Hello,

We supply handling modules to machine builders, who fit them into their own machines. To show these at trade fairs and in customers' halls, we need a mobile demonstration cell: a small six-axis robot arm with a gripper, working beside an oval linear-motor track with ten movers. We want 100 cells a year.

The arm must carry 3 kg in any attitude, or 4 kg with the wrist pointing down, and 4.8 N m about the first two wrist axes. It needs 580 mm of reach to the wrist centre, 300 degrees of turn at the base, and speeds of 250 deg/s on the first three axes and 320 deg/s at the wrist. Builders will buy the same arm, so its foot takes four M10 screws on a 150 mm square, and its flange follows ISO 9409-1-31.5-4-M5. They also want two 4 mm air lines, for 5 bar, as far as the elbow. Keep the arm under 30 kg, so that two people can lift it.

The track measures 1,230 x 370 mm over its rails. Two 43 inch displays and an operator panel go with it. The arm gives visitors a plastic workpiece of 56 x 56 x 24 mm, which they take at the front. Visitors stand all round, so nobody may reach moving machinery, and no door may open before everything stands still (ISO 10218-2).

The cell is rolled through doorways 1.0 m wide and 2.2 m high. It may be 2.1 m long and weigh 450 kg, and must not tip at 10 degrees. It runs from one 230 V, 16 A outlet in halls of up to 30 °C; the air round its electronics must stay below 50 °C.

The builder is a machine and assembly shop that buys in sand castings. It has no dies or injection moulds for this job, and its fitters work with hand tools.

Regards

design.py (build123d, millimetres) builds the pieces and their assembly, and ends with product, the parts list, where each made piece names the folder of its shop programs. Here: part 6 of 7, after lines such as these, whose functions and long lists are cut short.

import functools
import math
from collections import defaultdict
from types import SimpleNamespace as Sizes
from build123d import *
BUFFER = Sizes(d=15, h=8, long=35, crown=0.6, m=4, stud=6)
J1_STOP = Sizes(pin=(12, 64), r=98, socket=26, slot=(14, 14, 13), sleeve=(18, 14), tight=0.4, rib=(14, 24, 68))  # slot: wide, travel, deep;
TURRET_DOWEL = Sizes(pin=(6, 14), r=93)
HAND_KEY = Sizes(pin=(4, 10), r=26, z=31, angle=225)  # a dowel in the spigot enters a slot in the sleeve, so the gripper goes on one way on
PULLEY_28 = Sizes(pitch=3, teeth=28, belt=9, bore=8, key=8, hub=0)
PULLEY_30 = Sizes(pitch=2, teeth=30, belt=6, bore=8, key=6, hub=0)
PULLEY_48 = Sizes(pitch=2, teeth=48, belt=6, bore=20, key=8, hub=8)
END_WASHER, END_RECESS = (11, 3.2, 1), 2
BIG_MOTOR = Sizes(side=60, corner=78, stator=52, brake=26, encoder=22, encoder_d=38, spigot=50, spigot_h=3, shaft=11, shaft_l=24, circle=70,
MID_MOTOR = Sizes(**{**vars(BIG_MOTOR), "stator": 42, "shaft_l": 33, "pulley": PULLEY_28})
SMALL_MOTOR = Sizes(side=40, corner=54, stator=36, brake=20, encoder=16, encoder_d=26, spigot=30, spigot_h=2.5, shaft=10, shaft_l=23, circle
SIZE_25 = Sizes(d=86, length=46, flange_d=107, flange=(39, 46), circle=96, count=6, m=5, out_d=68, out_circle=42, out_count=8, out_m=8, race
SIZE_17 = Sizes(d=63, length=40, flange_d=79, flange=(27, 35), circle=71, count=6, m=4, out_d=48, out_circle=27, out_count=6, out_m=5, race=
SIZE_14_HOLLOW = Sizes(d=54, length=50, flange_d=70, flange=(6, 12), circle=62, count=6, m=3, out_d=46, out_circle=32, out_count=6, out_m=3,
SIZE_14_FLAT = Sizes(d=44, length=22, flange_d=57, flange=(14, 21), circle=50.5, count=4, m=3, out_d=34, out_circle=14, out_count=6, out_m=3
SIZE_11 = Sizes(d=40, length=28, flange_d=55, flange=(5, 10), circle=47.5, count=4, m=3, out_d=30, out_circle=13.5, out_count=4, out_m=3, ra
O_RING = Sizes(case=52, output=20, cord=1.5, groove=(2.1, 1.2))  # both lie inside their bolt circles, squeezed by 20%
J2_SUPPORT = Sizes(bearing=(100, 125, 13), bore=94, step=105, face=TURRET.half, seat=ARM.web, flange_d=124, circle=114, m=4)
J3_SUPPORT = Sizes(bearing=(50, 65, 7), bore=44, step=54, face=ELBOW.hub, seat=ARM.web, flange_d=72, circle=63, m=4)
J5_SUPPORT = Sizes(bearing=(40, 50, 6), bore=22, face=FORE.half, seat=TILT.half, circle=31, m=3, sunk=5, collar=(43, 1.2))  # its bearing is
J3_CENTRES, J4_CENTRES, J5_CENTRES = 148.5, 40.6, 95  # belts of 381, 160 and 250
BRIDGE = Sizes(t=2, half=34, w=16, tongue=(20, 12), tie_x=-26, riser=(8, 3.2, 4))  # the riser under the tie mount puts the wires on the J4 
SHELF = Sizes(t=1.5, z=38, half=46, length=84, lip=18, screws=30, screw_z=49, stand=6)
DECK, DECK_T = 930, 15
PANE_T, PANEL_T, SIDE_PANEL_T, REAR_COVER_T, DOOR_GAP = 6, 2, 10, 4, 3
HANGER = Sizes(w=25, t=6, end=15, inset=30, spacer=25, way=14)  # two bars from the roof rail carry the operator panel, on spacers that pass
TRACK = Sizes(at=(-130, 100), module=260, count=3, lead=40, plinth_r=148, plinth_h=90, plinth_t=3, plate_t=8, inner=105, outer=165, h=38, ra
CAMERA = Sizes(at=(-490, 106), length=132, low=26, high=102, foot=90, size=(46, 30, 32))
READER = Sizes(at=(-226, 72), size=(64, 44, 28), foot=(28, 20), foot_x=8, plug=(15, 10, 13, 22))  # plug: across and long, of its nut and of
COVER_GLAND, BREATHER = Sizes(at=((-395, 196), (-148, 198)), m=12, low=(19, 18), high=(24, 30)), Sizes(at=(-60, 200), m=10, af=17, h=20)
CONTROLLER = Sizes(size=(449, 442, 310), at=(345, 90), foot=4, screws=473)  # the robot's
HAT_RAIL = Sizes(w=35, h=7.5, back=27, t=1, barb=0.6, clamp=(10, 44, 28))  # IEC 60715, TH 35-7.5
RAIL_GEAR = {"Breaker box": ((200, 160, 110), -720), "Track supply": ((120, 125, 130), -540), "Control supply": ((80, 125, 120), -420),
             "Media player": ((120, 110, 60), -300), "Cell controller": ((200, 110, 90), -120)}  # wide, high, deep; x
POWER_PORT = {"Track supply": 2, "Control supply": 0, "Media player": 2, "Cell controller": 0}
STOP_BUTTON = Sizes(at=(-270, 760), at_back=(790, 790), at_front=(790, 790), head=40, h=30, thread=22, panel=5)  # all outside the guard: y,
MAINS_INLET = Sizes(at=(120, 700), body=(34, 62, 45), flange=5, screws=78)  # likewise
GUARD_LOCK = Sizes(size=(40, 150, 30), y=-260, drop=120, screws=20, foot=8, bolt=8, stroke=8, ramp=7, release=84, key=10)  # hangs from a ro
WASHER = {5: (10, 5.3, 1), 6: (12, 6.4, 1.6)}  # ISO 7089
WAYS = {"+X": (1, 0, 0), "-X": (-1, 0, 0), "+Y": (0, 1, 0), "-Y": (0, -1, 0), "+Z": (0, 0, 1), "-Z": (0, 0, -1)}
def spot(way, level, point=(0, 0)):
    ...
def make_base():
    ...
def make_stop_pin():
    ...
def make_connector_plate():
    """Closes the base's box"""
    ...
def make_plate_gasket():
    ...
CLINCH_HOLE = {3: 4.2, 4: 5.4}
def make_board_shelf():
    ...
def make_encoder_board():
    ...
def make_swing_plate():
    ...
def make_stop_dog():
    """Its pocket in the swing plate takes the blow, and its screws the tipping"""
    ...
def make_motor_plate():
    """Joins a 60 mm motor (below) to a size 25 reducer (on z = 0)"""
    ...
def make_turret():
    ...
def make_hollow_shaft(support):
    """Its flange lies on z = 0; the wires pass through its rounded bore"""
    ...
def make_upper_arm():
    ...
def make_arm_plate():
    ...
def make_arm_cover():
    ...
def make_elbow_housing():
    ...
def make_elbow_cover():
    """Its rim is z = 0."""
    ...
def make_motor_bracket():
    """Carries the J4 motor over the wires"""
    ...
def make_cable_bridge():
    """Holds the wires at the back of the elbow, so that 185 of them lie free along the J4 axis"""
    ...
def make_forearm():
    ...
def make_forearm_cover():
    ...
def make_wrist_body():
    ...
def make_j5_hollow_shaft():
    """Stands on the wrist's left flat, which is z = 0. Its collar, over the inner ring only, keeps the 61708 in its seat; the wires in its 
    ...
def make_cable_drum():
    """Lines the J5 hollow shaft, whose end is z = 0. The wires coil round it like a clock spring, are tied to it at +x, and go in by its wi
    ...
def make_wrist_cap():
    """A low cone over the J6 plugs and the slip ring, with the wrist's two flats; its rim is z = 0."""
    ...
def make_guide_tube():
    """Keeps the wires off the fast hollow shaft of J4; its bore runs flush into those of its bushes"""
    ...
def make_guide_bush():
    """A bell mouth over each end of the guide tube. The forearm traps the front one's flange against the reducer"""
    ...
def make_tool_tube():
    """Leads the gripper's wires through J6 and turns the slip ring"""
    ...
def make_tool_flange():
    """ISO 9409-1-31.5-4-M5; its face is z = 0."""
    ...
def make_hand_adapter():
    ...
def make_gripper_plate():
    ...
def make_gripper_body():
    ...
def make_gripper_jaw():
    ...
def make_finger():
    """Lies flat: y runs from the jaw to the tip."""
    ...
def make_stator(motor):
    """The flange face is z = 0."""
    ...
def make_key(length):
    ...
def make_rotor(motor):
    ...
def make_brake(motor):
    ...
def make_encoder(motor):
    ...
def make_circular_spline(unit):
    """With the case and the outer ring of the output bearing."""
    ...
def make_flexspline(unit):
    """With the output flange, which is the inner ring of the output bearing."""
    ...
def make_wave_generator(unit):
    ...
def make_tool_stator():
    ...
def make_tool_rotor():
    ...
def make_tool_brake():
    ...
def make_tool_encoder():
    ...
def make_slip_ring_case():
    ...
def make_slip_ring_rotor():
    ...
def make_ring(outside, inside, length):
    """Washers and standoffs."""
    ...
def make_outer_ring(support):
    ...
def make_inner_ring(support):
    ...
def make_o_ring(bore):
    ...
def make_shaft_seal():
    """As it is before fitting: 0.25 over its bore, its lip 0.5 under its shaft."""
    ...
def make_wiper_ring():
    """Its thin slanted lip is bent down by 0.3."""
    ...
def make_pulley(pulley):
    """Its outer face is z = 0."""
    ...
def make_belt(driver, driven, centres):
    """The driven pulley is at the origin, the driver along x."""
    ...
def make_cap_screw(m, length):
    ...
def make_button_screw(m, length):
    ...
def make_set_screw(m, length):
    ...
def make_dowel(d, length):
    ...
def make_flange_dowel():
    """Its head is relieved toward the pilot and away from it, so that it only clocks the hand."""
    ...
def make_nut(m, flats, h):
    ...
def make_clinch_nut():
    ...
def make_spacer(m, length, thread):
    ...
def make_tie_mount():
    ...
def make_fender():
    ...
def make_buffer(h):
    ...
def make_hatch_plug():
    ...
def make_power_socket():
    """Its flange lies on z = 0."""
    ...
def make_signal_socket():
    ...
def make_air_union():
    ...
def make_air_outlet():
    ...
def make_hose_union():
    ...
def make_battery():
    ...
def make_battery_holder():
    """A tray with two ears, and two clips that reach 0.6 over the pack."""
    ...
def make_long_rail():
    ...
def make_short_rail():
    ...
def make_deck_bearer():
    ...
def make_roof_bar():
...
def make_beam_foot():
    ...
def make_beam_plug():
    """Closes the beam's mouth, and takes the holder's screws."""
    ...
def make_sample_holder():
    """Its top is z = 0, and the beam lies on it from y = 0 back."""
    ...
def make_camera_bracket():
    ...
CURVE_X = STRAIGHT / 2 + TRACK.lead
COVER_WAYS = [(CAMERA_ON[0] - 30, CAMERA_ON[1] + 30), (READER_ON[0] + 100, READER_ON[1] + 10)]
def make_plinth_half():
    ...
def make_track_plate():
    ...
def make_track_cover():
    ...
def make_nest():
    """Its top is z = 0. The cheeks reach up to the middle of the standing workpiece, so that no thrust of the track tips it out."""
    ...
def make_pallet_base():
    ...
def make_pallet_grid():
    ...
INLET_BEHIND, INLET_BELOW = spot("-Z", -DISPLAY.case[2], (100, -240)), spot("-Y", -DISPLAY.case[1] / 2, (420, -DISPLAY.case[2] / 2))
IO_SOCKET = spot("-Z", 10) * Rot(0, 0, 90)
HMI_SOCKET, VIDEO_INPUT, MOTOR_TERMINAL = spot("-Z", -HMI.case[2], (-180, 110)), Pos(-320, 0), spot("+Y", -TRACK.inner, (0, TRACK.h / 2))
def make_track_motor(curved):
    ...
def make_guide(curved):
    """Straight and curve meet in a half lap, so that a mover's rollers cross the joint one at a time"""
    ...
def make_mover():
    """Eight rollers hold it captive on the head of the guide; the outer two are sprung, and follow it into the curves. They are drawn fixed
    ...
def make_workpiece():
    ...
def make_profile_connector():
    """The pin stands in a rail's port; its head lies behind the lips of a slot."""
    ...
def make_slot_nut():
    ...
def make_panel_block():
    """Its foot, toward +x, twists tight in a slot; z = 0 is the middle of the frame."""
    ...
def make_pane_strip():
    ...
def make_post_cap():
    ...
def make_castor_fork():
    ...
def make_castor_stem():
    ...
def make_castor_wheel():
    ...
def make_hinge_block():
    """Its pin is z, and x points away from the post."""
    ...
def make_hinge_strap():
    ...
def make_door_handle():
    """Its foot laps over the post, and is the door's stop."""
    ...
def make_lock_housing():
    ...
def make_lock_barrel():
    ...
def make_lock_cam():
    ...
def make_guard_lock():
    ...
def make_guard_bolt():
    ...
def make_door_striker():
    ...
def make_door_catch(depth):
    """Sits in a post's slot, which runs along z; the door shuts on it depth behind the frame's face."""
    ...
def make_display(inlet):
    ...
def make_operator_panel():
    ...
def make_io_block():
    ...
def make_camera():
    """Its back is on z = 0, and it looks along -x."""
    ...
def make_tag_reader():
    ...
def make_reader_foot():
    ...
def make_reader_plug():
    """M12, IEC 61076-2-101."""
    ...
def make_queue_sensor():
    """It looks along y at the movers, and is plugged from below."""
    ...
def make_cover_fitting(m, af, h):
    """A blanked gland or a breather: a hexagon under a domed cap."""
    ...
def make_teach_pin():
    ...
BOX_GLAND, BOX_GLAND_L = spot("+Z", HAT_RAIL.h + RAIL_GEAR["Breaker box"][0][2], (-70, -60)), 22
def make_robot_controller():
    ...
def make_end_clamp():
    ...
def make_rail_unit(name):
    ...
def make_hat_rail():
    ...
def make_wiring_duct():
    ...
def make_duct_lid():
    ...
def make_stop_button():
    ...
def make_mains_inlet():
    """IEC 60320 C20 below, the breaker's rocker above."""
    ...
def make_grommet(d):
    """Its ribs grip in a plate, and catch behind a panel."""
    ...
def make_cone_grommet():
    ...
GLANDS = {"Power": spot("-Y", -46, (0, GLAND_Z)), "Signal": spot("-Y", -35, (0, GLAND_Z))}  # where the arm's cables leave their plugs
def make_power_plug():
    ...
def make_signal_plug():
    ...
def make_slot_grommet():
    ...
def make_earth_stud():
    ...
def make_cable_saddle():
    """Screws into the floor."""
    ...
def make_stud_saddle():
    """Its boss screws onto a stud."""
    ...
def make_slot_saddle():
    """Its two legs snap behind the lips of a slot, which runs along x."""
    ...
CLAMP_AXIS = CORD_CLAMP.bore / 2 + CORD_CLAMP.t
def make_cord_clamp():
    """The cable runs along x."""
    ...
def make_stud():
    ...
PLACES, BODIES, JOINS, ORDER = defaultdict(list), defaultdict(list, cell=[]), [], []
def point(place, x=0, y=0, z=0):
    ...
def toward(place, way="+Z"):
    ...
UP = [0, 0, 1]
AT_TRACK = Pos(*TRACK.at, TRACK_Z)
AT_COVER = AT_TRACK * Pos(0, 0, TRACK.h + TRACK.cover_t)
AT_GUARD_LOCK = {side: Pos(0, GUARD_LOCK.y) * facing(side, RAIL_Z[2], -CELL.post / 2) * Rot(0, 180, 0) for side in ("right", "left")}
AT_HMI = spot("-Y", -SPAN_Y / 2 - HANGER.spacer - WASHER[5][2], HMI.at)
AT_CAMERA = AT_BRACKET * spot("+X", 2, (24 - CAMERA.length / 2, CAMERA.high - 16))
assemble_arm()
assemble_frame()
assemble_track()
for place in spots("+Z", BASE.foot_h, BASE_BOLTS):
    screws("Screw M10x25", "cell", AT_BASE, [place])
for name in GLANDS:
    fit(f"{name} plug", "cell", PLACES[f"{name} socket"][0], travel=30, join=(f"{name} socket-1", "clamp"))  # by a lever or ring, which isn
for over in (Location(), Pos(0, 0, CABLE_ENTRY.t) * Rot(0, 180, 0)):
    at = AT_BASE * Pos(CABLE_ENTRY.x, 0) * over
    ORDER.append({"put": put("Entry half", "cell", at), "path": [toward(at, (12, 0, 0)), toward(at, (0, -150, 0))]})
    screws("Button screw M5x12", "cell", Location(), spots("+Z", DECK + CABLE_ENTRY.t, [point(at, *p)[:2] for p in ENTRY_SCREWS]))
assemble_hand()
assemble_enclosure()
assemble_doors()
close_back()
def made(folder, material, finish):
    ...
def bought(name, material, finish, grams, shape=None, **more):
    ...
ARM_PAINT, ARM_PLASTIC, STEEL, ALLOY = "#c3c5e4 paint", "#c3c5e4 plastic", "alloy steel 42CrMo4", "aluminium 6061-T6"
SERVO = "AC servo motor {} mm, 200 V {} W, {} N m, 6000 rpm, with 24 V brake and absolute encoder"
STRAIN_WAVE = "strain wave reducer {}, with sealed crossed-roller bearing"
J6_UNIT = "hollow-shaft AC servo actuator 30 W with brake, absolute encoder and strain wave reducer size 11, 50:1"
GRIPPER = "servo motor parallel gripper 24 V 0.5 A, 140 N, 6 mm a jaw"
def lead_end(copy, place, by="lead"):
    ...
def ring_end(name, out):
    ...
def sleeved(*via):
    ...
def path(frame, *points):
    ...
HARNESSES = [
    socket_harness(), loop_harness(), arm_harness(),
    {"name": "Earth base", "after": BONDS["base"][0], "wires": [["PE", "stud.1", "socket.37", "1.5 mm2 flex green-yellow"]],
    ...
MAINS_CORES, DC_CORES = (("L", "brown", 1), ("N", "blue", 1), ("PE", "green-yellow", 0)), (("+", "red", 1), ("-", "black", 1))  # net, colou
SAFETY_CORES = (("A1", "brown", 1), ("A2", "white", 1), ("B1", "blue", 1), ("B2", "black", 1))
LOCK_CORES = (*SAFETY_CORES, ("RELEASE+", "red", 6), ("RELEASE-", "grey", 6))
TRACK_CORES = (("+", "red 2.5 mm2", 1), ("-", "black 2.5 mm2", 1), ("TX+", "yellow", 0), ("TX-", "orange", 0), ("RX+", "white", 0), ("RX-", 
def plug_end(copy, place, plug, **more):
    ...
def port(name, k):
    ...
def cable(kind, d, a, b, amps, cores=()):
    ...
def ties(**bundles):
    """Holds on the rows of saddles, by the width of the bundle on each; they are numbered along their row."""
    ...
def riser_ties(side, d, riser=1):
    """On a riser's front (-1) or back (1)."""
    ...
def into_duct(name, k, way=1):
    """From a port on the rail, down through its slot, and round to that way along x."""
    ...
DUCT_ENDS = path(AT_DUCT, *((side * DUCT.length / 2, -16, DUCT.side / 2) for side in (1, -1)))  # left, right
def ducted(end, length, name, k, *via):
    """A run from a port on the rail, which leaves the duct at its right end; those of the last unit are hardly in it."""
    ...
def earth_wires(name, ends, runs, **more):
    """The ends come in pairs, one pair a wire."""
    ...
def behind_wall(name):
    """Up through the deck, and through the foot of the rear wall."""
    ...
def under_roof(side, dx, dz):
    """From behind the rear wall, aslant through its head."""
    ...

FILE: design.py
def cell_harnesses():
    back = lambda name, k=1: lead_end(f"{name}-{k}", PLACES[name][k - 1] * spot("-Z", -45), "ferrule")
    (w, h, d), box = RAIL_GEAR["Breaker box"][0], PLACES["Breaker box"][0]
    inlets = {"Rear display": PLACES["Rear display"][0] * INLET_BELOW, "Display": PLACES["Display"][0] * INLET_BEHIND}
    video = {name: plug_end(f"{name}-1", place * VIDEO_INPUT, "HDMI") for name, place in inlets.items()}
    loads = {**{name.lower(): (plug_end(f"{name}-1", place, "C13"), 0.3) for name, place in inlets.items()},
             "robot": (port("Robot controller", 6), 4.5)}
    bar = lambda way, level, at: lead_end("Breaker box-1", box * spot(way, level, at), "ferrule")
    # The cable is clamped twice to the side panel, and has slack from there to the floor, so that the panel can be set aside
    yield {"name": "Inlet", "ends": {"inlet": lead_end("Mains inlet-1", PLACES["Mains inlet"][0] * spot("-Y", -MAINS_INLET.body[1] / 2, (0, -24)), "ferrule"),
                                     "box": lead_end("Breaker box-1", box * BOX_GLAND * Pos(0, 0, BOX_GLAND_L))},
           "holds": {f"clamp {k}": {"by": f"Cord clamp-{k}", "at": point(at, z=CLAMP_AXIS), "along": toward(at, "+X")} for k, at in enumerate(PLACES["Cord clamp"], 1)},
           "runs": [["inlet", 88, "clamp 2", 158, "clamp 3", 420, [-845, 150, 270], [-820, 260, 215], "clamp 1", 325, [-660, 250, 310], "box"]],
           "cables": [cable("3x2.5 cable", 8.5, "inlet", "box", 10, MAINS_CORES)]}
    yield earth_wires("floor", {"bar": bar("+Z", HAT_RAIL.h + d, (-85, -25)), "stud": ring_end("floor", "-X")}, [["bar", 315, "stud"]])
    yield earth_wires("back", {"bar": bar("+Z", HAT_RAIL.h + d, (-85, 0)), "stud": ring_end("back panel", "-Z")}, [["bar", 380, "stud"]])
    yield earth_wires("front", {"bar": bar("+X", w / 2, (-60, 40)), "stud": ring_end("front panel", "-X")}, [["bar", 310, [-850, -40, 300], "earth 1", 290, "stud"]], holds=ties(earth=[3.7]))
    yield earth_wires("deck", {"bar 1": bar("+Z", HAT_RAIL.h + d, (80, 50)), "frame": ring_end("frame", "-Z"), "bar 2": bar("+Z", HAT_RAIL.h + d, (55, 50)), "deck": ring_end("deck", "-X")},
                      [["bar 1", 295, "earth_post 1"], ["bar 2", 305, "earth_post 1", 122, "earth_post 2", 170, "frame"], ["earth_post 2", 275, "deck"]], holds=ties(earth_post=[7.4] * 2))
    yield earth_wires("wall", {"deck": ring_end("deck top", "+X"), "stud": ring_end("rear wall", "-X")}, [["deck", 110, "stud"]])
    yield {"name": "Mains", "ends": {**{f"F{k + 1}": port("Breaker box", k) for k in range(len(loads))}, **{name: end for name, (end, amps) in loads.items()}},
           "holds": ties(mains=[12.6, 6.3], display=[6.3], wall_mains=[6.3]) | riser_ties(1, 6.3),
           "runs": [ducted("F2", 980, "Breaker box", 1, "mains 1"), ducted("F3", 940, "Breaker box", 2, "mains 1"),
                    ["mains 1", 250, "display"], ["mains 1", 355, [60, -220, 210], [130, -280, 210], "mains 2", 320, [410, -280, 220], "robot"],
                    ducted("F1", 1085, "Breaker box", 0, "display 1"),
                    ["display 1", 310, [48, 295, 222], [75, 337, 280], "riser 1", 182, "riser 2", 182, "riser 3", 410, [150, 336, 805], *behind_wall("mains"), "wall_mains 1", 315, "rear display"]],
           "cables": [cable("3x1 cable", 6.3, f"F{k}", name, amps, MAINS_CORES) for k, (name, (end, amps)) in enumerate(loads.items(), 1)]}
    for name, source, k, length, amps in (("Track supply", "Breaker box", 3, 420, 2.4), ("Control supply", "Breaker box", 4, 440, 0.7),
                                          ("Media player", "Control supply", 1, 425, 1), ("Cell controller", "Control supply", 2, 465, 4)):
        feed, kind, across, cores = (f"F{k + 1}", "3x1 cable", 6.3, MAINS_CORES) if source == "Breaker box" else ("24V", "2x1.5 cable", 6.9, DC_CORES)
        inlet = POWER_PORT[name]
        yield {"name": f"{name} feed", "ends": {feed: port(source, k), "load": port(name, inlet)}, "cables": [cable(kind, across, feed, "load", amps, cores)],
               "runs": [{"via": [feed, length, *into_duct(source, k), *reversed(into_duct(name, inlet, -1)), "load"], "in": "Wiring duct-1"}]}
    yield {"name": "Video", "ends": {"player": port("Media player", 1), "display": video["Display"]}, "holds": ties(video=[6]),
           "runs": [ducted("player", 560, "Media player", 1, [40, -35, 225], "video 1"), ["video 1", 360, "display"]], "cables": [cable("HDMI cable", 6, "player", "display", 0.05)]}
    inputs = {"enable": port("Track supply", 1), "left stop": back("Stop button", 3), "right stop": back("Stop button")}
    yield {"name": "Safety", "ends": {**inputs, "front stop": back("Stop button", 2), **{f"S{k}": port("Robot controller", k + 2) for k in (1, 2, 3)}},
           "holds": ties(side=[5.2], left_post=[5.2], safety=[10] * 2, stop_post=[10] * 2, stop=[10, 10, 5.2], front=[5.2] * 2),
           "runs": [["left stop", 210, [-810, -270, 725], "side 1", 260, "left_post 1"], {"via": ["left_post 1", 1400, [-872, -220, 250], [-868, -30, 235], *DUCT_ENDS, "safety 1"], "in": "Wiring duct-1"},
                    ducted("enable", 780, "Track supply", 1, "safety 1"), ["safety 1", 285, [95, -235, 215], "safety 2", 175, "S1"], ["safety 2", 215, "S2"],
                    ["right stop", 260, [795, 270, 755], "stop_post 1", 240, "stop_post 2", 265, "stop 1", 222, "stop 2", 260, "stop 3", 410, [600, -265, 255], "S3"],
                    ["stop 2", 465, "front 2", 252, "front 1", 215, [790, -271, 755], "front stop"]],
           "cables": [*(cable("4x0.34 cable", 5.2, name, f"S{k}", 0.05, SAFETY_CORES) for k, name in enumerate(inputs, 1)),
                      {"kind": "4x0.34 cable", "d": 5.2, "from": "front stop", "to": "right stop",
                       "cores": [["front stop A1", "1", "5", "brown", 0.05], ["right stop A2", "2", "2", "white", 0.05],
                                 ["front stop B1", "3", "6", "blue", 0.05], ["right stop B2", "4", "4", "black", 0.05]]}]}
    yield {"name": "Robot network", "ends": {"plc": port("Cell controller", 7), "robot": port("Robot controller", 2)}, "holds": ties(network=[5.5]),
           "runs": [ducted("plc", 475, "Cell controller", 7, [80, -60, 230], "network 1"), ["network 1", 240, [255, -235, 228], "robot"]], "cables": [cable("Cat6", 5.5, "plc", "robot", 0.1)]}
    top = PLACES["Robot controller"][0] * Pos(0, 0, CONTROLLER.size[2])
    for name, plug, at, kind, d, length, amps in (("Power", "heavy-duty 38", (190, -80), "38x0.5 screened cable", 15.1, 555, 2), ("Signal", "M23 12", (190, 0), "12x0.25 screened cable", 7.9, 555, 0.5)):
        gland = PLACES[f"{name} plug"][0] * GLANDS[name]
        yield {"name": f"Robot {name.lower()}", "after": "Signal plug-1", "runs": [["arm", length, *path(gland, (0, 0, 60), (0, 0, 140)), "controller"]], "cables": [cable(kind, d, "arm", "controller", amps)],
               "ends": {"arm": plug_end(f"{name} socket-1", gland, plug, drawn=f"{name} plug-1"), "controller": lead_end("Robot controller-1", top * Pos(*at))}}
    x, y = TRACK.at[0] + PILLARS[2][0], TRACK.at[1] + PILLARS[2][1]
    straight = lambda k, along: lead_end(f"Straight motor-{k}", PLACES["Straight motor"][k - 1] * Pos(along, 0) * MOTOR_TERMINAL, "ferrule")
    curved = lambda k, turn: lead_end(f"Curved motor-{k}", PLACES["Curved motor"][k - 1] * Pos(CURVE_X, 0) * Rot(0, 0, turn) * MOTOR_TERMINAL, "ferrule")
    yield {"name": "Track", "after": "Curved guide-2",
           "ends": {"48V": port("Track supply", 0), "bus": port("Cell controller", 1), "X2": port("Cell controller", 2), "X3": port("Cell controller", 3), "power": straight(2, -15), "data": straight(2, 20),
                    "camera": lead_end("Camera-1", AT_CAMERA * spot("+X", CAMERA.size[0] / 2, (0, CAMERA.size[1] / 2)), "ferrule") | {"after": "Camera-1"},
                    "reader": plug_end("Tag reader-1", PLACES["Reader plug"][0] * Pos(0, 0, READER.plug[1] + READER.plug[3]), "M12 8", drawn="Reader plug-1", after="Reader plug-1"),
                    "X8": port("Cell controller", 8), **{f"sensor {k}": plug_end(f"Queue sensor-{k}", at * spot("-Z", 0), "M8 3", exit=WAYS["-Y"], keyed="labels") for k, at in enumerate(PLACES["Queue sensor"], 1)}},
           "holds": {"pillar": {"tie": "Spacer M6x90-3", "at": [x, y - 14, DECK + 35], "along": UP}} | ties(track=[16]) | riser_ties(-1, 16, 2),
           "runs": [ducted("48V", 830, "Track supply", 0, "track 1"), ducted("bus", 425, "Cell controller", 1, "track 1"), ducted("X2", 390, "Cell controller", 2, "track 1"),
                    ducted("X3", 370, "Cell controller", 3, "track 1"), ducted("X8", 270, "Cell controller", 8, "track 1"),
                    sleeved("track 1", 345, [-90, 270, 250], "riser 1", 182, "riser 2", 182, "riser 3", 330, [x, y - 25, DECK - 60], [x, y - 28, DECK - 8], "pillar"),
                    ["pillar", 430, *path(AT_TRACK, (-30, 45, -18), (-250, 15, 12)), "sensor 1"], ["pillar", 360, *path(AT_TRACK, (-30, 45, -18), (-180, 15, 12)), "sensor 2"],
                    ["pillar", 225, *path(AT_TRACK, (-4, 42, -16), (-15, -10, 17)), "power"], ["pillar", 228, *path(AT_TRACK, (8, 42, -16), (20, -10, 17)), "data"],
                    ["pillar", 610, *path(AT_TRACK, (-20, 45, -20), (-340, 30, -10)), *path(AT_COVER, (*COVER_WAYS[0], 0), (COVER_WAYS[0][0] + 35, 30, 60)), "camera"],
                    ["pillar", 200, *path(AT_TRACK, (0, 40, -22)), point(AT_COVER, *COVER_WAYS[1]), "reader"]],
           "cables": [cable("2x2.5 cable", 8.3, "48V", "power", 10, DC_CORES), cable("Cat6", 5.5, "bus", "data", 0.1),
                      cable("8x0.14 screened cable", 5, "X2", "camera", 0.2), cable("8x0.14 screened cable", 5, "X3", "reader", 0.1),
                      *({"kind": "3x0.14 cable", "d": 3.4, "from": "X8", "to": f"sensor {k}",
                         "cores": [["SENSOR_24V", "1", "1", "brown", 0.03], ["SENSOR_0V", "3", "2", "blue", 0.03], [f"QUEUE{k}", pin, "3", "black", 0.01]]} for k, pin in ((1, "4"), (2, "2")))]}
    sides, ends = {k: (straight(k, 80), straight(k, -80)) for k in range(1, 7)}, {k: (curved(k, 180), curved(k, 0)) for k in (1, 2)}  # in, out
    chain = [sides[2], sides[1], ends[2], sides[6], sides[5], sides[4], ends[1], sides[3]]  # all eight motors, clockwise from the one that is fed
    for k, ((_, out), (into, _)) in enumerate(zip(chain, chain[1:]), 1):
        yield {"name": f"Track link {k}", "after": "Curved guide-2", "ends": {"48V": out, "next": into}, "runs": [["48V", 160, "next"]],
               "cables": [cable("6x0.25 screened hybrid cable", 8.3, "48V", "next", 9, TRACK_CORES)]}
    locks = {f"{side} lock": lead_end(f"Guard lock-{k}", Pos(0, GUARD_LOCK.size[0] / 2) * Pos(point(at, 0, -20, GUARD_LOCK.size[2] / 2)) * spot("+Y", 0), "ferrule")
             for k, (side, at) in enumerate(AT_GUARD_LOCK.items(), 1)}
    yield {"name": "Wall", "holds": ties(signals=[18], wall=[18], wall_left=[10] * 4, wall_right=[13, 13, 10, 6], roof_left=[10] * 2, roof_right=[6] * 2) | riser_ties(-1, 18),
           "ends": {**{f"X{k}": port("Cell controller", k) for k in (4, 5, 6)}, **{f"L{k}": port("Robot controller", k - 1) for k in (1, 2)}, **locks,
                    "player": port("Media player", 0), "display": video["Rear display"], "panel": plug_end("Operator panel-1", AT_HMI * HMI_SOCKET, "M12 8"),
                    **{f"io {k}": plug_end(f"IO block-{k}", place * IO_SOCKET, "M12 8", exit=WAYS["-X"], keyed="labels") for k, place in enumerate(PLACES["IO block"], 1)}},
           "runs": [ducted("X4", 380, "Cell controller", 4, "signals 1"), ducted("X5", 360, "Cell controller", 5, "signals 1"), ducted("X6", 340, "Cell controller", 6, "signals 1"),
                    ducted("player", 610, "Media player", 0, "signals 1"),
                    *([f"L{k}", 465 + 40 * k, [160, -215, 250], [95, -110, 240], "signals 1"] for k in (1, 2)),
                    sleeved("signals 1", 280, [82, 240, 235], "riser 1", 182, "riser 2", 182, "riser 3", 370, *behind_wall("signals"), "wall 1"), ["wall 1", 180, "display"],
                    ["wall 1", 350, "wall_right 1", 345, "wall_right 2", 215, "io 2"], ["wall_right 2", 160, "wall_right 3", 215, "io 1"],
                    ["wall_right 3", 170, "wall_right 4", 535, *under_roof("right", -55, 0), "roof_right 1", 232, "roof_right 2", 160, "right lock"],
                    ["wall 1", 345, "wall_left 1", 305, "wall_left 2", 325, "wall_left 3", 265, "wall_left 4", 445, *under_roof("left", 0, -55), "roof_left 1", 232, "roof_left 2", 260, "panel"], ["roof_left 2", 160, "left lock"]],
           "cables": [*(cable("8x0.25 screened cable", 6, f"X{k}", name, amps) for k, name, amps in ((4, "panel", 1.7), (5, "io 1", 0.2), (6, "io 2", 0.2))),
                      *(cable("6x0.25 cable", 5.4, name, f"L{k}", 0.05, LOCK_CORES) for k, name in enumerate(locks, 1)), cable("HDMI cable", 6, "player", "display", 0.05)]}


HARNESSES += [{"after": "Lock cam-1", **harness} for harness in cell_harnesses()]


if __name__ == "__main__":
    assembly = Compound(children=[
        *[place * make_base() for place in PLACES["Base"]],  # Base
        *[place * make_swing_plate() for place in PLACES["Swing plate"]],  # Swing plate
        *[place * make_turret() for place in PLACES["Turret"]],  # Turret
        *[place * make_upper_arm() for place in PLACES["Upper arm"]],  # Upper arm
        *[place * make_arm_plate() for place in PLACES["Arm plate"]],  # Arm plate
        *[place * make_elbow_housing() for place in PLACES["Elbow housing"]],  # Elbow housing
        *[place * make_forearm() for place in PLACES["Forearm"]],  # Forearm
        *[place * make_wrist_body() for place in PLACES["Wrist body"]],  # Wrist body
        *[place * make_arm_cover() for place in PLACES["Arm cover"]],  # Arm cover
        *[place * make_elbow_cover() for place in PLACES["Elbow cover"]],  # Elbow cover
        *[place * make_forearm_cover() for place in PLACES["Forearm cover"]],  # Forearm cover
        *[place * make_wrist_cap() for place in PLACES["Wrist cap"]],  # Wrist cap
        *[place * make_connector_plate() for place in PLACES["Connector plate"]],  # Connector plate
        *[place * make_plate_gasket() for place in PLACES["Plate gasket"]],  # Plate gasket
        *[place * make_board_shelf() for place in PLACES["Board shelf"]],  # Board shelf
        *[place * make_motor_bracket() for place in PLACES["Motor bracket"]],  # Motor bracket
        *[place * make_cable_bridge() for place in PLACES["Cable bridge"]],  # Cable bridge
        *[place * make_encoder_board() for place in PLACES["Encoder board"]],  # Encoder board
        *[place * make_motor_plate() for place in PLACES["Motor plate"]],  # Motor plate
        *[place * make_stop_pin() for place in PLACES["Stop pin"]],  # Stop pin
        *[place * make_stop_dog() for place in PLACES["Stop dog"]],  # Stop dog
        *[place * make_hollow_shaft(J2_SUPPORT) for place in PLACES["J2 hollow shaft"]],  # J2 hollow shaft
        *[place * make_hollow_shaft(J3_SUPPORT) for place in PLACES["J3 hollow shaft"]],  # J3 hollow shaft
        *[place * make_j5_hollow_shaft() for place in PLACES["J5 hollow shaft"]],  # J5 hollow shaft
        *[place * make_cable_drum() for place in PLACES["Cable drum"]],  # Cable drum
        *[place * make_tool_flange() for place in PLACES["Tool flange"]],  # Tool flange
        *[place * make_guide_tube() for place in PLACES["Guide tube"]],  # Guide tube
        *[place * make_guide_bush() for place in PLACES["Guide bush"]],  # Guide bush
        *[place * make_tool_tube() for place in PLACES["Tool tube"]],  # Tool tube
        *[place * make_hand_adapter() for place in PLACES["Hand adapter"]],  # Hand adapter
        *[place * make_gripper_plate() for place in PLACES["Gripper plate"]],  # Gripper plate
        *[place * make_finger() for place in PLACES["Finger"]],  # Finger
        *[place * make_stator(BIG_MOTOR) for place in PLACES["Motor 300 W stator"]],  # Motor 300 W stator
        *[place * make_rotor(BIG_MOTOR) for place in PLACES["Motor 300 W rotor"]],  # Motor 300 W rotor
        *[place * make_brake(BIG_MOTOR) for place in PLACES["Motor 300 W brake"]],  # Motor 300 W brake
        *[place * make_encoder(BIG_MOTOR) for place in PLACES["Motor 300 W encoder"]],  # Motor 300 W encoder
        *[place * make_stator(MID_MOTOR) for place in PLACES["Motor 200 W stator"]],  # Motor 200 W stator
        *[place * make_rotor(MID_MOTOR) for place in PLACES["Motor 200 W rotor"]],  # Motor 200 W rotor
        *[place * make_brake(MID_MOTOR) for place in PLACES["Motor 200 W brake"]],  # Motor 200 W brake
        *[place * make_encoder(MID_MOTOR) for place in PLACES["Motor 200 W encoder"]],  # Motor 200 W encoder
        *[place * make_stator(SMALL_MOTOR) for place in PLACES["Motor 80 W stator"]],  # Motor 80 W stator
        *[place * make_rotor(SMALL_MOTOR) for place in PLACES["Motor 80 W rotor"]],  # Motor 80 W rotor
        *[place * make_brake(SMALL_MOTOR) for place in PLACES["Motor 80 W brake"]],  # Motor 80 W brake
        *[place * make_encoder(SMALL_MOTOR) for place in PLACES["Motor 80 W encoder"]],  # Motor 80 W encoder
        *[place * make_circular_spline(SIZE_25) for place in PLACES["Size 25 circular spline"]],  # Size 25 circular spline
        *[place * make_flexspline(SIZE_25) for place in PLACES["Size 25 flexspline"]],  # Size 25 flexspline
        *[place * make_wave_generator(SIZE_25) for place in PLACES["Size 25 wave generator"]],  # Size 25 wave generator
        *[place * make_circular_spline(SIZE_17) for place in PLACES["Size 17 circular spline"]],  # Size 17 circular spline
        *[place * make_flexspline(SIZE_17) for place in PLACES["Size 17 flexspline"]],  # Size 17 flexspline
        *[place * make_wave_generator(SIZE_17) for place in PLACES["Size 17 wave generator"]],  # Size 17 wave generator
        *[place * make_circular_spline(SIZE_14_HOLLOW) for place in PLACES["Hollow size 14 circular spline"]],  # Hollow size 14 circular spline
        *[place * make_flexspline(SIZE_14_HOLLOW) for place in PLACES["Hollow size 14 flexspline"]],  # Hollow size 14 flexspline
        *[place * make_wave_generator(SIZE_14_HOLLOW) for place in PLACES["Hollow size 14 wave generator"]],  # Hollow size 14 wave generator
        *[place * make_circular_spline(SIZE_14_FLAT) for place in PLACES["Flat size 14 circular spline"]],  # Flat size 14 circular spline
        *[place * make_flexspline(SIZE_14_FLAT) for place in PLACES["Flat size 14 flexspline"]],  # Flat size 14 flexspline
        *[place * make_wave_generator(SIZE_14_FLAT) for place in PLACES["Flat size 14 wave generator"]],  # Flat size 14 wave generator
        *[place * make_circular_spline(SIZE_11) for place in PLACES["Size 11 circular spline"]],  # Size 11 circular spline
        *[place * make_flexspline(SIZE_11) for place in PLACES["Size 11 flexspline"]],  # Size 11 flexspline
        *[place * make_wave_generator(SIZE_11) for place in PLACES["Size 11 wave generator"]],  # Size 11 wave generator
        *[place * make_tool_stator() for place in PLACES["J6 stator"]],  # J6 stator
        *[place * make_tool_rotor() for place in PLACES["J6 rotor"]],  # J6 rotor
        *[place * make_tool_brake() for place in PLACES["J6 brake"]],  # J6 brake
        *[place * make_tool_encoder() for place in PLACES["J6 encoder"]],  # J6 encoder
        *[place * make_outer_ring(J2_SUPPORT) for place in PLACES["Bearing 61820 outer ring"]],  # Bearing 61820 outer ring
        *[place * make_inner_ring(J2_SUPPORT) for place in PLACES["Bearing 61820 inner ring"]],  # Bearing 61820 inner ring
        *[place * make_outer_ring(J3_SUPPORT) for place in PLACES["Bearing 61810 outer ring"]],  # Bearing 61810 outer ring
        *[place * make_inner_ring(J3_SUPPORT) for place in PLACES["Bearing 61810 inner ring"]],  # Bearing 61810 inner ring
        *[place * make_outer_ring(J5_SUPPORT) for place in PLACES["Bearing 61708 outer ring"]],  # Bearing 61708 outer ring
        *[place * make_inner_ring(J5_SUPPORT) for place in PLACES["Bearing 61708 inner ring"]],  # Bearing 61708 inner ring
        *[place * make_pulley(PULLEY_28) for place in PLACES["Pulley 28T"]],  # Pulley 28T
        *[place * make_pulley(PULLEY_30) for place in PLACES["Pulley 30T"]],  # Pulley 30T
        *[place * make_pulley(PULLEY_48) for place in PLACES["Pulley 48T"]],  # Pulley 48T
        *[place * make_key(6) for place in PLACES["Key 2x2x6"]],  # Key 2x2x6
        *[place * make_key(8) for place in PLACES["Key 2x2x8"]],  # Key 2x2x8
        *[place * make_ring(*END_WASHER) for place in PLACES["End washer"]],  # End washer
        *[place * make_belt(PULLEY_28, PULLEY_28, J3_CENTRES) for place in PLACES["J3 belt"]],  # J3 belt
        *[place * make_belt(PULLEY_30, PULLEY_48, J4_CENTRES) for place in PLACES["J4 belt"]],  # J4 belt
        *[place * make_belt(PULLEY_30, PULLEY_30, J5_CENTRES) for place in PLACES["J5 belt"]],  # J5 belt
        *[place * make_shaft_seal() for place in PLACES["Shaft seal"]],  # Shaft seal
        *[place * make_o_ring(O_RING.case) for place in PLACES["Case O ring"]],  # Case O ring
        *[place * make_o_ring(O_RING.output) for place in PLACES["Output O ring"]],  # Output O ring
        *[place * make_ring(*WASHER[5]) for place in PLACES["Washer M5"]],  # Washer M5
        *[place * make_ring(*BRIDGE.riser) for place in PLACES["Tie riser"]],  # Tie riser
        *[place * make_ring(*WASHER[6]) for place in PLACES["Washer M6"]],  # Washer M6
        *[place * make_wiper_ring() for place in PLACES["J1 wiper ring"]],  # J1 wiper ring
        *[place * make_slip_ring_case() for place in PLACES["Slip ring case"]],  # Slip ring case
        *[place * make_slip_ring_rotor() for place in PLACES["Slip ring rotor"]],  # Slip ring rotor
        *[place * make_gripper_body() for place in PLACES["Gripper body"]],  # Gripper body
        *[place * make_gripper_jaw() for place in PLACES["Gripper jaw"]],  # Gripper jaw
        *[place * make_fender() for place in PLACES["Fender"]],  # Fender
        *[place * make_buffer(BUFFER.h) for place in PLACES["Stop buffer"]],  # Stop buffer
        *[place * make_buffer(BUFFER.long) for place in PLACES["Long stop buffer"]],  # Long stop buffer
        *[place * make_ring(J1_STOP.sleeve[0], J1_STOP.pin[0] - J1_STOP.tight, J1_STOP.sleeve[1]) for place in PLACES["Stop sleeve"]],  # Stop sleeve
        *[place * make_hatch_plug() for place in PLACES["Hatch plug"]],  # Hatch plug
        *[place * make_tie_mount() for place in PLACES["Tie mount"]],  # Tie mount
        *[place * make_power_socket() for place in PLACES["Power socket"]],  # Power socket
        *[place * make_signal_socket() for place in PLACES["Signal socket"]],  # Signal socket
        *[place * make_air_union() for place in PLACES["Air union"]],  # Air union
        *[place * make_nut(12, 14, 4) for place in PLACES["Union nut"]],  # Union nut
        *[place * make_air_outlet() for place in PLACES["Air outlet"]],  # Air outlet
        *[place * make_hose_union() for place in PLACES["Hose union"]],  # Hose union
        *[place * make_battery() for place in PLACES["Battery pack"]],  # Battery pack
        *[place * make_battery_holder() for place in PLACES["Battery holder"]],  # Battery holder
        *[place * make_clinch_nut() for place in PLACES["Clinch nut"]],  # Clinch nut
        *[place * make_ring(CLINCH_HOLE[3], 3, SHELF.stand) for place in PLACES["Board standoff"]],  # Board standoff
        *[place * make_dowel(*TURRET_DOWEL.pin) for place in PLACES["Turret dowel"]],  # Turret dowel
        *[place * make_dowel(5, 12) for place in PLACES["Bridge dowel"]],  # Bridge dowel
        *[place * make_dowel(*HAND_KEY.pin) for place in PLACES["Hand dowel"]],  # Hand dowel
        *[place * make_spacer(4, 60, 10) for place in PLACES["Spacer M4x60"]],  # Spacer M4x60
        *[place * make_spacer(4, 80, 10) for place in PLACES["Spacer M4x80"]],  # Spacer M4x80
        *[place * make_spacer(3, 20, 6) for place in PLACES["Spacer M3x20"]],  # Spacer M3x20
        *[place * make_front_post() for place in PLACES["Front post"]],  # Front post
        *[place * make_right_post() for place in PLACES["Right post"]],  # Right post
        *[place * make_left_post() for place in PLACES["Left post"]],  # Left post
        *[place * make_long_rail() for place in PLACES["Long rail"]],  # Long rail
        *[place * make_short_rail() for place in PLACES["Short rail"]],  # Short rail
        *[place * make_deck_bearer() for place in PLACES["Deck bearer"]],  # Deck bearer
        *[place * make_roof_bar() for place in PLACES["Roof bar"]],  # Roof bar
        *[place * make_hinge_stile() for place in PLACES["Hinge stile"]],  # Hinge stile
        *[place * make_handle_stile() for place in PLACES["Handle stile"]],  # Handle stile
        *[place * make_door_bar() for place in PLACES["Door bar"]],  # Door bar
        *[place * make_castor_plate() for place in PLACES["Castor plate"]],  # Castor plate
        *[place * make_deck() for place in PLACES["Deck"]],  # Deck
        *[place * make_entry_half() for place in PLACES["Entry half"]],  # Entry half
        *[place * make_floor() for place in PLACES["Floor"]],  # Floor
        *[place * make_cable_riser() for place in PLACES["Cable riser"]],  # Cable riser
        *[place * make_mounting_plate() for place in PLACES["Mounting plate"]],  # Mounting plate
        *[place * make_roof_panel() for place in PLACES["Roof panel"]],  # Roof panel
        *[place * make_front_panel() for place in PLACES["Front panel"]],  # Front panel
        *[place * make_back_panel() for place in PLACES["Back panel"]],  # Back panel
        *[place * make_rear_wall() for place in PLACES["Rear wall"]],  # Rear wall
        *[place * make_cabinet_door() for place in PLACES["Cabinet door"]],  # Cabinet door
        *[place * make_side_panel() for place in PLACES["Side panel"]],  # Side panel
        *[place * make_rear_cover() for place in PLACES["Rear cover"]],  # Rear cover
        *[place * make_front_pane() for place in PLACES["Front pane"]],  # Front pane
        *[place * make_door_pane() for place in PLACES["Door pane"]],  # Door pane
        *[place * make_delivery_tray() for place in PLACES["Delivery tray"]],  # Delivery tray
        *[place * make_chute_tube("Drop tube") for place in PLACES["Drop tube"]],  # Drop tube
        *[place * make_chute_tube("Slide tube") for place in PLACES["Slide tube"]],  # Slide tube
        *[place * make_chute_flange() for place in PLACES["Chute flange"]],  # Chute flange
        *[place * make_wall_shelf() for place in PLACES["Wall shelf"]],  # Wall shelf
        *[place * make_panel_hanger() for place in PLACES["Panel hanger"]],  # Panel hanger
        *[place * make_holder_beam() for place in PLACES["Holder beam"]],  # Holder beam
        *[place * make_beam_foot() for place in PLACES["Beam foot"]],  # Beam foot
        *[place * make_beam_plug() for place in PLACES["Beam plug"]],  # Beam plug
        *[place * make_sample_holder() for place in PLACES["Sample holder"]],  # Sample holder
        *[place * make_camera_bracket() for place in PLACES["Camera bracket"]],  # Camera bracket
        *[place * make_track_cover() for place in PLACES["Track cover"]],  # Track cover
        *[place * make_plinth_half() for place in PLACES["Plinth half"]],  # Plinth half
        *[place * make_track_plate() for place in PLACES["Track plate"]],  # Track plate
        *[place * make_nest() for place in PLACES["Nest"]],  # Nest
        *[place * make_pallet_base() for place in PLACES["Pallet base"]],  # Pallet base
        *[place * make_pallet_grid() for place in PLACES["Pallet grid"]],  # Pallet grid
        *[place * make_track_motor(False) for place in PLACES["Straight motor"]],  # Straight motor
        *[place * make_track_motor(True) for place in PLACES["Curved motor"]],  # Curved motor
        *[place * make_guide(False) for place in PLACES["Straight guide"]],  # Straight guide
        *[place * make_guide(True) for place in PLACES["Curved guide"]],  # Curved guide
        *[place * make_mover() for place in PLACES["Mover"]],  # Mover
        *[place * make_workpiece() for place in PLACES["Workpiece"]],  # Workpiece
        *[place * make_profile_connector() for place in PLACES["Profile connector"]],  # Profile connector
        *[place * make_slot_nut() for place in PLACES["Slot nut"]],  # Slot nut
        *[place * make_panel_block() for place in PLACES["Panel block"]],  # Panel block
        *[place * make_cable_saddle() for place in PLACES["Cable saddle"]],  # Cable saddle
        *[place * make_stud_saddle() for place in PLACES["Stud saddle"]],  # Stud saddle
        *[place * make_slot_saddle() for place in PLACES["Slot saddle"]],  # Slot saddle
        *[place * make_cord_clamp() for place in PLACES["Cord clamp"]],  # Cord clamp
        *[place * make_power_plug() for place in PLACES["Power plug"]],  # Power plug
        *[place * make_signal_plug() for place in PLACES["Signal plug"]],  # Signal plug
        *[place * make_earth_stud() for place in PLACES["Earth stud"]],  # Earth stud
        *[place * make_slot_grommet() for place in PLACES["Slot grommet"]],  # Slot grommet
        *[place * make_pane_strip() for place in PLACES["Pane strip"]],  # Pane strip
        *[place * make_post_cap() for place in PLACES["Post cap"]],  # Post cap
        *[place * make_castor_stem() for place in PLACES["Castor stem"]],  # Castor stem
        *[place * make_castor_fork() for place in PLACES["Castor fork"]],  # Castor fork
        *[place * make_castor_wheel() for place in PLACES["Castor wheel"]],  # Castor wheel

        *[place * make_hinge_block() for place in PLACES["Hinge block"]],  # Hinge block
        *[place * make_hinge_strap() for place in PLACES["Hinge strap"]],  # Hinge strap
        *[place * make_door_handle() for place in PLACES["Door handle"]],  # Door handle
        *[place * make_lock_housing() for place in PLACES["Lock housing"]],  # Lock housing
        *[place * make_lock_barrel() for place in PLACES["Lock barrel"]],  # Lock barrel
        *[place * make_lock_cam() for place in PLACES["Lock cam"]],  # Lock cam
        *[place * make_guard_lock() for place in PLACES["Guard lock"]],  # Guard lock
        *[place * make_guard_bolt() for place in PLACES["Guard bolt"]],  # Guard bolt
        *[place * make_door_catch(PANEL_T) for place in PLACES["Cabinet catch"]],  # Cabinet catch
        *[place * make_door_striker() for place in PLACES["Door striker"]],  # Door striker
        *[place * make_display(INLET_BEHIND) for place in PLACES["Display"]],  # Display
        *[place * make_display(INLET_BELOW) for place in PLACES["Rear display"]],  # Rear display
        *[place * make_operator_panel() for place in PLACES["Operator panel"]],  # Operator panel
        *[place * make_io_block() for place in PLACES["IO block"]],  # IO block
        *[place * make_camera() for place in PLACES["Camera"]],  # Camera
        *[place * make_tag_reader() for place in PLACES["Tag reader"]],  # Tag reader
        *[place * make_queue_sensor() for place in PLACES["Queue sensor"]],  # Queue sensor
        *[place * make_reader_foot() for place in PLACES["Reader foot"]],  # Reader foot
        *[place * make_reader_plug() for place in PLACES["Reader plug"]],  # Reader plug
        *[place * make_cover_fitting(COVER_GLAND.m, *COVER_GLAND.low) for place in PLACES["Blanking gland"]],  # Blanking gland
        *[place * make_cover_fitting(COVER_GLAND.m, *COVER_GLAND.high) for place in PLACES["Metal gland"]],  # Metal gland
        *[place * make_cover_fitting(BREATHER.m, BREATHER.af, BREATHER.h) for place in PLACES["Breather"]],  # Breather
        *[place * make_teach_pin() for place in PLACES["Teach pin"]],  # Teach pin
        *[place * make_robot_controller() for place in PLACES["Robot controller"]],  # Robot controller
        *[place * make_rail_unit("Cell controller") for place in PLACES["Cell controller"]],  # Cell controller
        *[place * make_rail_unit("Media player") for place in PLACES["Media player"]],  # Media player
        *[place * make_rail_unit("Control supply") for place in PLACES["Control supply"]],  # Control supply
        *[place * make_rail_unit("Track supply") for place in PLACES["Track supply"]],  # Track supply
        *[place * make_rail_unit("Breaker box") for place in PLACES["Breaker box"]],  # Breaker box
        *[place * make_hat_rail() for place in PLACES["DIN rail"]],  # DIN rail
        *[place * make_end_clamp() for place in PLACES["End clamp"]],  # End clamp
        *[place * make_wiring_duct() for place in PLACES["Wiring duct"]],  # Wiring duct
        *[place * make_duct_lid() for place in PLACES["Duct lid"]],  # Duct lid
        *[place * make_stop_button() for place in PLACES["Stop button"]],  # Stop button
        *[place * make_nut(STOP_BUTTON.thread, 28, 7) for place in PLACES["Button nut"]],  # Button nut
        *[place * make_mains_inlet() for place in PLACES["Mains inlet"]],  # Mains inlet
        *[place * make_nut(12, 18, 6) for place in PLACES["Lock nut M12"]],  # Lock nut M12
        *[place * make_grommet(24) for place in PLACES["Grommet 24"]],  # Grommet 24
        *[place * make_grommet(50) for place in PLACES["Grommet 50"]],  # Grommet 50
        *[place * make_cone_grommet() for place in PLACES["Cone grommet"]],  # Cone grommet
        *[place * make_stud() for place in PLACES["Press stud"]],  # Press stud
        *[place * make_stud() for place in PLACES["Panel stud"]],  # Panel stud
        *[place * make_stud() for place in PLACES["Wall stud"]],  # Wall stud
        *[place * make_nut(5, 8, 4.7) for place in PLACES["Nut M5"]],  # Nut M5
        *[place * make_dowel(6, 14) for place in PLACES["Base dowel"]],  # Base dowel
        *[place * make_flange_dowel() for place in PLACES["Flange dowel"]],  # Flange dowel
        *[place * make_spacer(6, 90, 10) for place in PLACES["Spacer M6x90"]],  # Spacer M6x90
        *[place * make_spacer(4, 12, 4) for place in PLACES["Spacer M4x12"]],  # Spacer M4x12
        *[place * make_spacer(5, HANGER.spacer, 10) for place in PLACES["Spacer M5x25"]],  # Spacer M5x25
        *[place * make_button_screw(3, 6) for place in PLACES["Button screw M3x6"]],  # Button screw M3x6
        *[place * make_button_screw(3, 8) for place in PLACES["Button screw M3x8"]],  # Button screw M3x8
        *[place * make_button_screw(3, 10) for place in PLACES["Button screw M3x10"]],  # Button screw M3x10
        *[place * make_button_screw(4, 6) for place in PLACES["Button screw M4x6"]],  # Button screw M4x6
        *[place * make_button_screw(4, 8) for place in PLACES["Button screw M4x8"]],  # Button screw M4x8
        *[place * make_button_screw(4, 10) for place in PLACES["Button screw M4x10"]],  # Button screw M4x10
        *[place * make_button_screw(4, 12) for place in PLACES["Button screw M4x12"]],  # Button screw M4x12
        *[place * make_button_screw(5, 10) for place in PLACES["Button screw M5x10"]],  # Button screw M5x10
        *[place * make_button_screw(5, 12) for place in PLACES["Button screw M5x12"]],  # Button screw M5x12
        *[place * make_button_screw(5, 16) for place in PLACES["Button screw M5x16"]],  # Button screw M5x16
        *[place * make_button_screw(5, 20) for place in PLACES["Button screw M5x20"]],  # Button screw M5x20
        *[place * make_cap_screw(2, 6) for place in PLACES["Screw M2x6"]],  # Screw M2x6
        *[place * make_cap_screw(3, 8) for place in PLACES["Screw M3x8"]],  # Screw M3x8
        *[place * make_cap_screw(3, 10) for place in PLACES["Screw M3x10"]],  # Screw M3x10
        *[place * make_cap_screw(3, 12) for place in PLACES["Screw M3x12"]],  # Screw M3x12
        *[place * make_cap_screw(3, 14) for place in PLACES["Screw M3x14"]],  # Screw M3x14
        *[place * make_cap_screw(4, 12) for place in PLACES["Screw M4x12"]],  # Screw M4x12
        *[place * make_cap_screw(4, 14) for place in PLACES["Screw M4x14"]],  # Screw M4x14
        *[place * make_cap_screw(4, 16) for place in PLACES["Screw M4x16"]],  # Screw M4x16
        *[place * make_cap_screw(4, 20) for place in PLACES["Screw M4x20"]],  # Screw M4x20
        *[place * make_cap_screw(4, 30) for place in PLACES["Screw M4x30"]],  # Screw M4x30
        *[place * make_cap_screw(5, 12) for place in PLACES["Screw M5x12"]],  # Screw M5x12
        *[place * make_cap_screw(5, 16) for place in PLACES["Screw M5x16"]],  # Screw M5x16
        *[place * make_cap_screw(5, 20) for place in PLACES["Screw M5x20"]],  # Screw M5x20
        *[place * make_cap_screw(5, 25) for place in PLACES["Screw M5x25"]],  # Screw M5x25
        *[place * make_cap_screw(5, 45) for place in PLACES["Screw M5x45"]],  # Screw M5x45
        *[place * make_cap_screw(6, 10) for place in PLACES["Screw M6x10"]],  # Screw M6x10
        *[place * make_cap_screw(6, 14) for place in PLACES["Screw M6x14"]],  # Screw M6x14
        *[place * make_cap_screw(6, 16) for place in PLACES["Screw M6x16"]],  # Screw M6x16
        *[place * make_cap_screw(6, 18) for place in PLACES["Screw M6x18"]],  # Screw M6x18
        *[place * make_cap_screw(6, 55) for place in PLACES["Screw M6x55"]],  # Screw M6x55
        *[place * make_cap_screw(8, 16) for place in PLACES["Screw M8x16"]],  # Screw M8x16
        *[place * make_cap_screw(8, 20) for place in PLACES["Screw M8x20"]],  # Screw M8x20
        *[place * make_cap_screw(8, 30) for place in PLACES["Screw M8x30"]],  # Screw M8x30
        *[place * make_cap_screw(10, 25) for place in PLACES["Screw M10x25"]],  # Screw M10x25
        *[place * make_set_screw(4, 8) for place in PLACES["Set screw M4x8"]],  # Set screw M4x8
    ])

    product = {
        "name": "Six-axis robot arm in a mobile demonstration cell",
        "yearly": 100,
        "pieces": {
            "Base": made("base", "aluminium A356", ARM_PAINT),
            "Swing plate": made("swing_plate", "aluminium A356", ARM_PAINT),
            "Turret": made("turret", "aluminium A356", ARM_PAINT),
            "Upper arm": made("upper_arm", "aluminium A356", ARM_PAINT),
            "Arm plate": made("arm_plate", "aluminium A356", ARM_PAINT),
            "Elbow housing": made("elbow_housing", "aluminium A356", ARM_PAINT),
            "Forearm": made("forearm", "aluminium A356", ARM_PAINT),
            "Wrist body": made("wrist_body", ALLOY, ARM_PAINT),
            "Arm cover": made("arm_cover", "ABS", ARM_PLASTIC),
            "Elbow cover": made("elbow_cover", "ABS", ARM_PLASTIC),
            "Forearm cover": made("forearm_cover", "ABS", ARM_PLASTIC),
            "Wrist cap": made("wrist_cap", "resin", ARM_PAINT),
            "Connector plate": made("connector_plate", "aluminium 5052-H32", ARM_PAINT),
            "Plate gasket": made("plate_gasket", "foam", "black rubber"),
            "Board shelf": made("board_shelf", "steel DC01", "zinc steel"),
            "Motor bracket": made("motor_bracket", "steel DC01", "zinc steel"),
            "Cable bridge": made("cable_bridge", "steel DC01", "zinc steel"),
            "Encoder board": made("encoder_board", "FR4", "green plastic"),
            "Motor plate": made("motor_plate", ALLOY, "aluminium"),
            "Stop pin": made("stop_pin", "mild steel S235", "zinc steel"),
            "Stop dog": made("stop_dog", "steel C45", "zinc steel"),
            "J2 hollow shaft": made("j2_hollow_shaft", "steel C45", "blackened steel"),
            "J3 hollow shaft": made("j3_hollow_shaft", "steel C45", "blackened steel"),
            "J5 hollow shaft": made("j5_hollow_shaft", "steel C45", "blackened steel"),
            "Cable drum": made("cable_drum", "resin", "grey plastic"),
            "Tool flange": made("tool_flange", "stainless steel 303", "stainless steel"),
            "Guide tube": made("guide_tube", "stainless steel 304", "stainless steel"),
            "Guide bush": made("guide_bush", "acetal (POM)", "white plastic"),
            "Tool tube": made("tool_tube", "stainless steel 304", "stainless steel"),
            "Hand adapter": made("hand_adapter", ALLOY, "aluminium"),
            "Gripper plate": made("gripper_plate", ALLOY, "aluminium"),
            "Finger": made("finger", ALLOY, "aluminium"),
            "Motor 300 W stator": bought(SERVO.format(60, 300, 0.95), STEEL, "black paint", 720, make_stator(BIG_MOTOR)),
            "Motor 300 W rotor": bought(SERVO.format(60, 300, 0.95), STEEL, "steel", 260, make_rotor(BIG_MOTOR)),
            "Motor 300 W brake": bought(SERVO.format(60, 300, 0.95), STEEL, "dark grey paint", 380, make_brake(BIG_MOTOR)),
            "Motor 300 W encoder": bought(SERVO.format(60, 300, 0.95), "PA6", "black plastic", 70),
            "Motor 200 W stator": bought(SERVO.format(60, 200, 0.64), STEEL, "black paint", 560, make_stator(MID_MOTOR)),
            "Motor 200 W rotor": bought(SERVO.format(60, 200, 0.64), STEEL, "steel", 200, make_rotor(MID_MOTOR)),
            "Motor 200 W brake": bought(SERVO.format(60, 200, 0.64), STEEL, "dark grey paint", 380),
            "Motor 200 W encoder": bought(SERVO.format(60, 200, 0.64), "PA6", "black plastic", 70),
            "Motor 80 W stator": bought(SERVO.format(40, 80, 0.25), STEEL, "black paint", 230, make_stator(SMALL_MOTOR)),
            "Motor 80 W rotor": bought(SERVO.format(40, 80, 0.25), STEEL, "steel", 80, make_rotor(SMALL_MOTOR)),
            "Motor 80 W brake": bought(SERVO.format(40, 80, 0.25), STEEL, "dark grey paint", 140),
            "Motor 80 W encoder": bought(SERVO.format(40, 80, 0.25), "PA6", "black plastic", 30),
            "Size 25 circular spline": bought(STRAIN_WAVE.format("size 25, 120:1"), STEEL, "steel", 930),
            "Size 25 flexspline": bought(STRAIN_WAVE.format("size 25, 120:1"), STEEL, "steel", 430, make_flexspline(SIZE_25)),
            "Size 25 wave generator": bought(STRAIN_WAVE.format("size 25, 120:1"), STEEL, "steel", 140),
            "Size 17 circular spline": bought(STRAIN_WAVE.format("size 17, 100:1, with input shaft"), STEEL, "steel", 450),
            "Size 17 flexspline": bought(STRAIN_WAVE.format("size 17, 100:1, with input shaft"), STEEL, "steel", 200, make_flexspline(SIZE_17)),
            "Size 17 wave generator": bought(STRAIN_WAVE.format("size 17, 100:1, with input shaft"), STEEL, "steel", 80, make_wave_generator(SIZE_17)),
            "Hollow size 14 circular spline": bought(STRAIN_WAVE.format("size 14, 50:1, with hollow shaft"), STEEL, "steel", 360),
            "Hollow size 14 flexspline": bought(STRAIN_WAVE.format("size 14, 50:1, with hollow shaft"), STEEL, "steel", 150, make_flexspline(SIZE_14_HOLLOW)),
            "Hollow size 14 wave generator": bought(STRAIN_WAVE.format("size 14, 50:1, with hollow shaft"), STEEL, "steel", 70),
            "Flat size 14 circular spline": bought(STRAIN_WAVE.format("size 14, 80:1, flat, with input shaft"), STEEL, "steel", 150),
            "Flat size 14 flexspline": bought(STRAIN_WAVE.format("size 14, 80:1, flat, with input shaft"), STEEL, "steel", 70, make_flexspline(SIZE_14_FLAT)),
            "Flat size 14 wave generator": bought(STRAIN_WAVE.format("size 14, 80:1, flat, with input shaft"), STEEL, "steel", 45, make_wave_generator(SIZE_14_FLAT)),
            "Size 11 circular spline": bought(J6_UNIT, STEEL, "steel", 110),
            "Size 11 flexspline": bought(J6_UNIT, STEEL, "steel", 45, make_flexspline(SIZE_11)),
            "Size 11 wave generator": bought(J6_UNIT, STEEL, "steel", 20),
            "J6 stator": bought(J6_UNIT, STEEL, "black paint", 130),
            "J6 rotor": bought(J6_UNIT, STEEL, "steel", 45),
            "J6 brake": bought(J6_UNIT, STEEL, "dark grey paint", 80),
            "J6 encoder": bought(J6_UNIT, ALLOY, "black plastic", 20, make_tool_encoder()),
            "Bearing 61820 outer ring": bought("ball bearing 61820-2RS, 100 x 125 x 13", "bearing steel 100Cr6", "steel", 200),
            "Bearing 61820 inner ring": bought("ball bearing 61820-2RS, 100 x 125 x 13", "bearing steel 100Cr6", "steel", 110),
            "Bearing 61810 outer ring": bought("ball bearing 61810-2RS, 50 x 65 x 7", "bearing steel 100Cr6", "steel", 33),
            "Bearing 61810 inner ring": bought("ball bearing 61810-2RS, 50 x 65 x 7", "bearing steel 100Cr6", "steel", 19),
            "Bearing 61708 outer ring": bought("ball bearing 61708-2RS, 40 x 50 x 6", "bearing steel 100Cr6", "steel", 15),
            "Bearing 61708 inner ring": bought("ball bearing 61708-2RS, 40 x 50 x 6", "bearing steel 100Cr6", "steel", 8),
            "Pulley 28T": bought("timing pulley HTD 3M, 28 teeth, bore 8 with keyway", ALLOY, "aluminium", 17),
            "Pulley 30T": bought("timing pulley GT2, 30 teeth, bore 8 with keyway", ALLOY, "aluminium", 6),
            "Pulley 48T": bought("timing pulley GT2, 48 teeth, bore 20 with keyway and clamp hub", ALLOY, "aluminium", 21, make_pulley(PULLEY_48)),
            "Key 2x2x6": bought("parallel key 2 x 2 x 6, DIN 6885 A", "steel C45", "steel", 0.2),
            "Key 2x2x8": bought("parallel key 2 x 2 x 8, DIN 6885 A", "steel C45", "steel", 0.25),
            "End washer": bought("shaft end washer 11 x 3.2 x 1, hardened", "steel C45", "blackened steel", 0.7),
            "J3 belt": bought("timing belt HTD 381-3M-9", "rubber CR", "black rubber", 9),
            "J4 belt": bought("timing belt 160-2GT-6", "rubber CR", "black rubber", 2),
            "J5 belt": bought("timing belt 250-2GT-6", "rubber CR", "black rubber", 3),
            "Shaft seal": bought("radial shaft seal 11 x 22 x 4", "rubber NBR", "black rubber", 3),
            "Case O ring": {"bought": "ORING 52x1.5"},
            "Output O ring": {"bought": "ORING 20x1.5"},
            "Washer M5": {"bought": "ISO7089 M5"},
            "Tie riser": bought("round spacer 8 x 3.2 x 4", "brass C360", "brass", 1.5),
            "Washer M6": {"bought": "ISO7089 M6"},
            "J1 wiper ring": bought("V-lip face seal 163 x 171 x 2.3", "rubber NBR", "black rubber", 4),
            "Slip ring case": bought("capsule slip ring 12.5 mm, 4 ways, 2 A", "PA6", "black plastic", 4),
            "Slip ring rotor": bought("capsule slip ring 12.5 mm, 4 ways, 2 A", "PA6", "black plastic", 2),
            "Gripper body": bought(GRIPPER, ALLOY, "#b4b8d8 paint", 620, make_gripper_body()),
            "Gripper jaw": bought(GRIPPER, STEEL, "steel", 40, make_gripper_jaw()),
            "Fender": bought("rubber pad 30 x 24 x 6 with moulded-in steel bush", "rubber NBR", "black rubber", 5),
            "Stop buffer": bought("stop buffer 15 x 8, 90 Shore A, with M4 stud", "rubber NBR", "#c3c5e4 rubber", 3, make_buffer(BUFFER.h)),
            "Long stop buffer": bought("stop buffer 15 x 35, 90 Shore A, with M4 stud", "rubber NBR", "#c3c5e4 rubber", 8, make_buffer(BUFFER.long)),
            "Stop sleeve": bought("buffer sleeve 18 x 12 x 14, 90 Shore A", "rubber NBR", "#c3c5e4 rubber", 3),
            "Hatch plug": bought("ribbed blanking plug 44", "TPE", ARM_PLASTIC, 4),
            "Tie mount": bought("screw-on cable tie mount", "PA6", "white plastic", 1),
            "Power socket": bought("heavy-duty panel socket, 38 ways, 250 V 8 A", "aluminium A380", "grey paint", 110),
            "Signal socket": bought("M23 panel socket, 12 ways", "zinc", "chrome", 35),
            "Air union": bought("bulkhead push-in union 4 mm", "brass C360", "chrome", 13, make_air_union()),
            "Union nut": bought("lock nut of a bulkhead union", "brass C360", "chrome", 2, make_nut(12, 14, 4)),
            "Air outlet": bought("bulkhead push-in union M10, 4 mm at both ends", "brass C360", "chrome", 9, make_air_outlet()),
            "Hose union": bought("straight push-in union 4 mm with mounting ear", "PBT-GF30", "black plastic", 4),
            "Battery pack": bought("lithium battery pack 3.6 V, two AA primary cells with fuse and blocking diodes", "ABS", "black plastic", 42),
            "Battery holder": bought("clip tray for a 30 x 51 x 15 pack", "PA6", "black plastic", 7),
            "Clinch nut": {"bought": "CLINCH M4"},
            "Board standoff": {"bought": "STANDOFF M3x6"},
            "Turret dowel": {"bought": "ISO2338 6x14"},
            "Bridge dowel": {"bought": "ISO2338 5x12"},
            "Hand dowel": {"bought": "ISO2338 4x10"},
            "Spacer M4x60": bought("hexagon spacer M4 x 60, male and female", "free-cutting steel 11SMnPb30", "zinc steel", 21, make_spacer(4, 60, 10)),
            "Spacer M4x80": bought("hexagon spacer M4 x 80, male and female", "free-cutting steel 11SMnPb30", "zinc steel", 28, make_spacer(4, 80, 10)),
            "Spacer M3x20": bought("hexagon spacer M3 x 20, male and female", "free-cutting steel 11SMnPb30", "zinc steel", 4, make_spacer(3, 20, 6)),
            "Front post": made("front_post", "aluminium 6063-T6", "aluminium"),
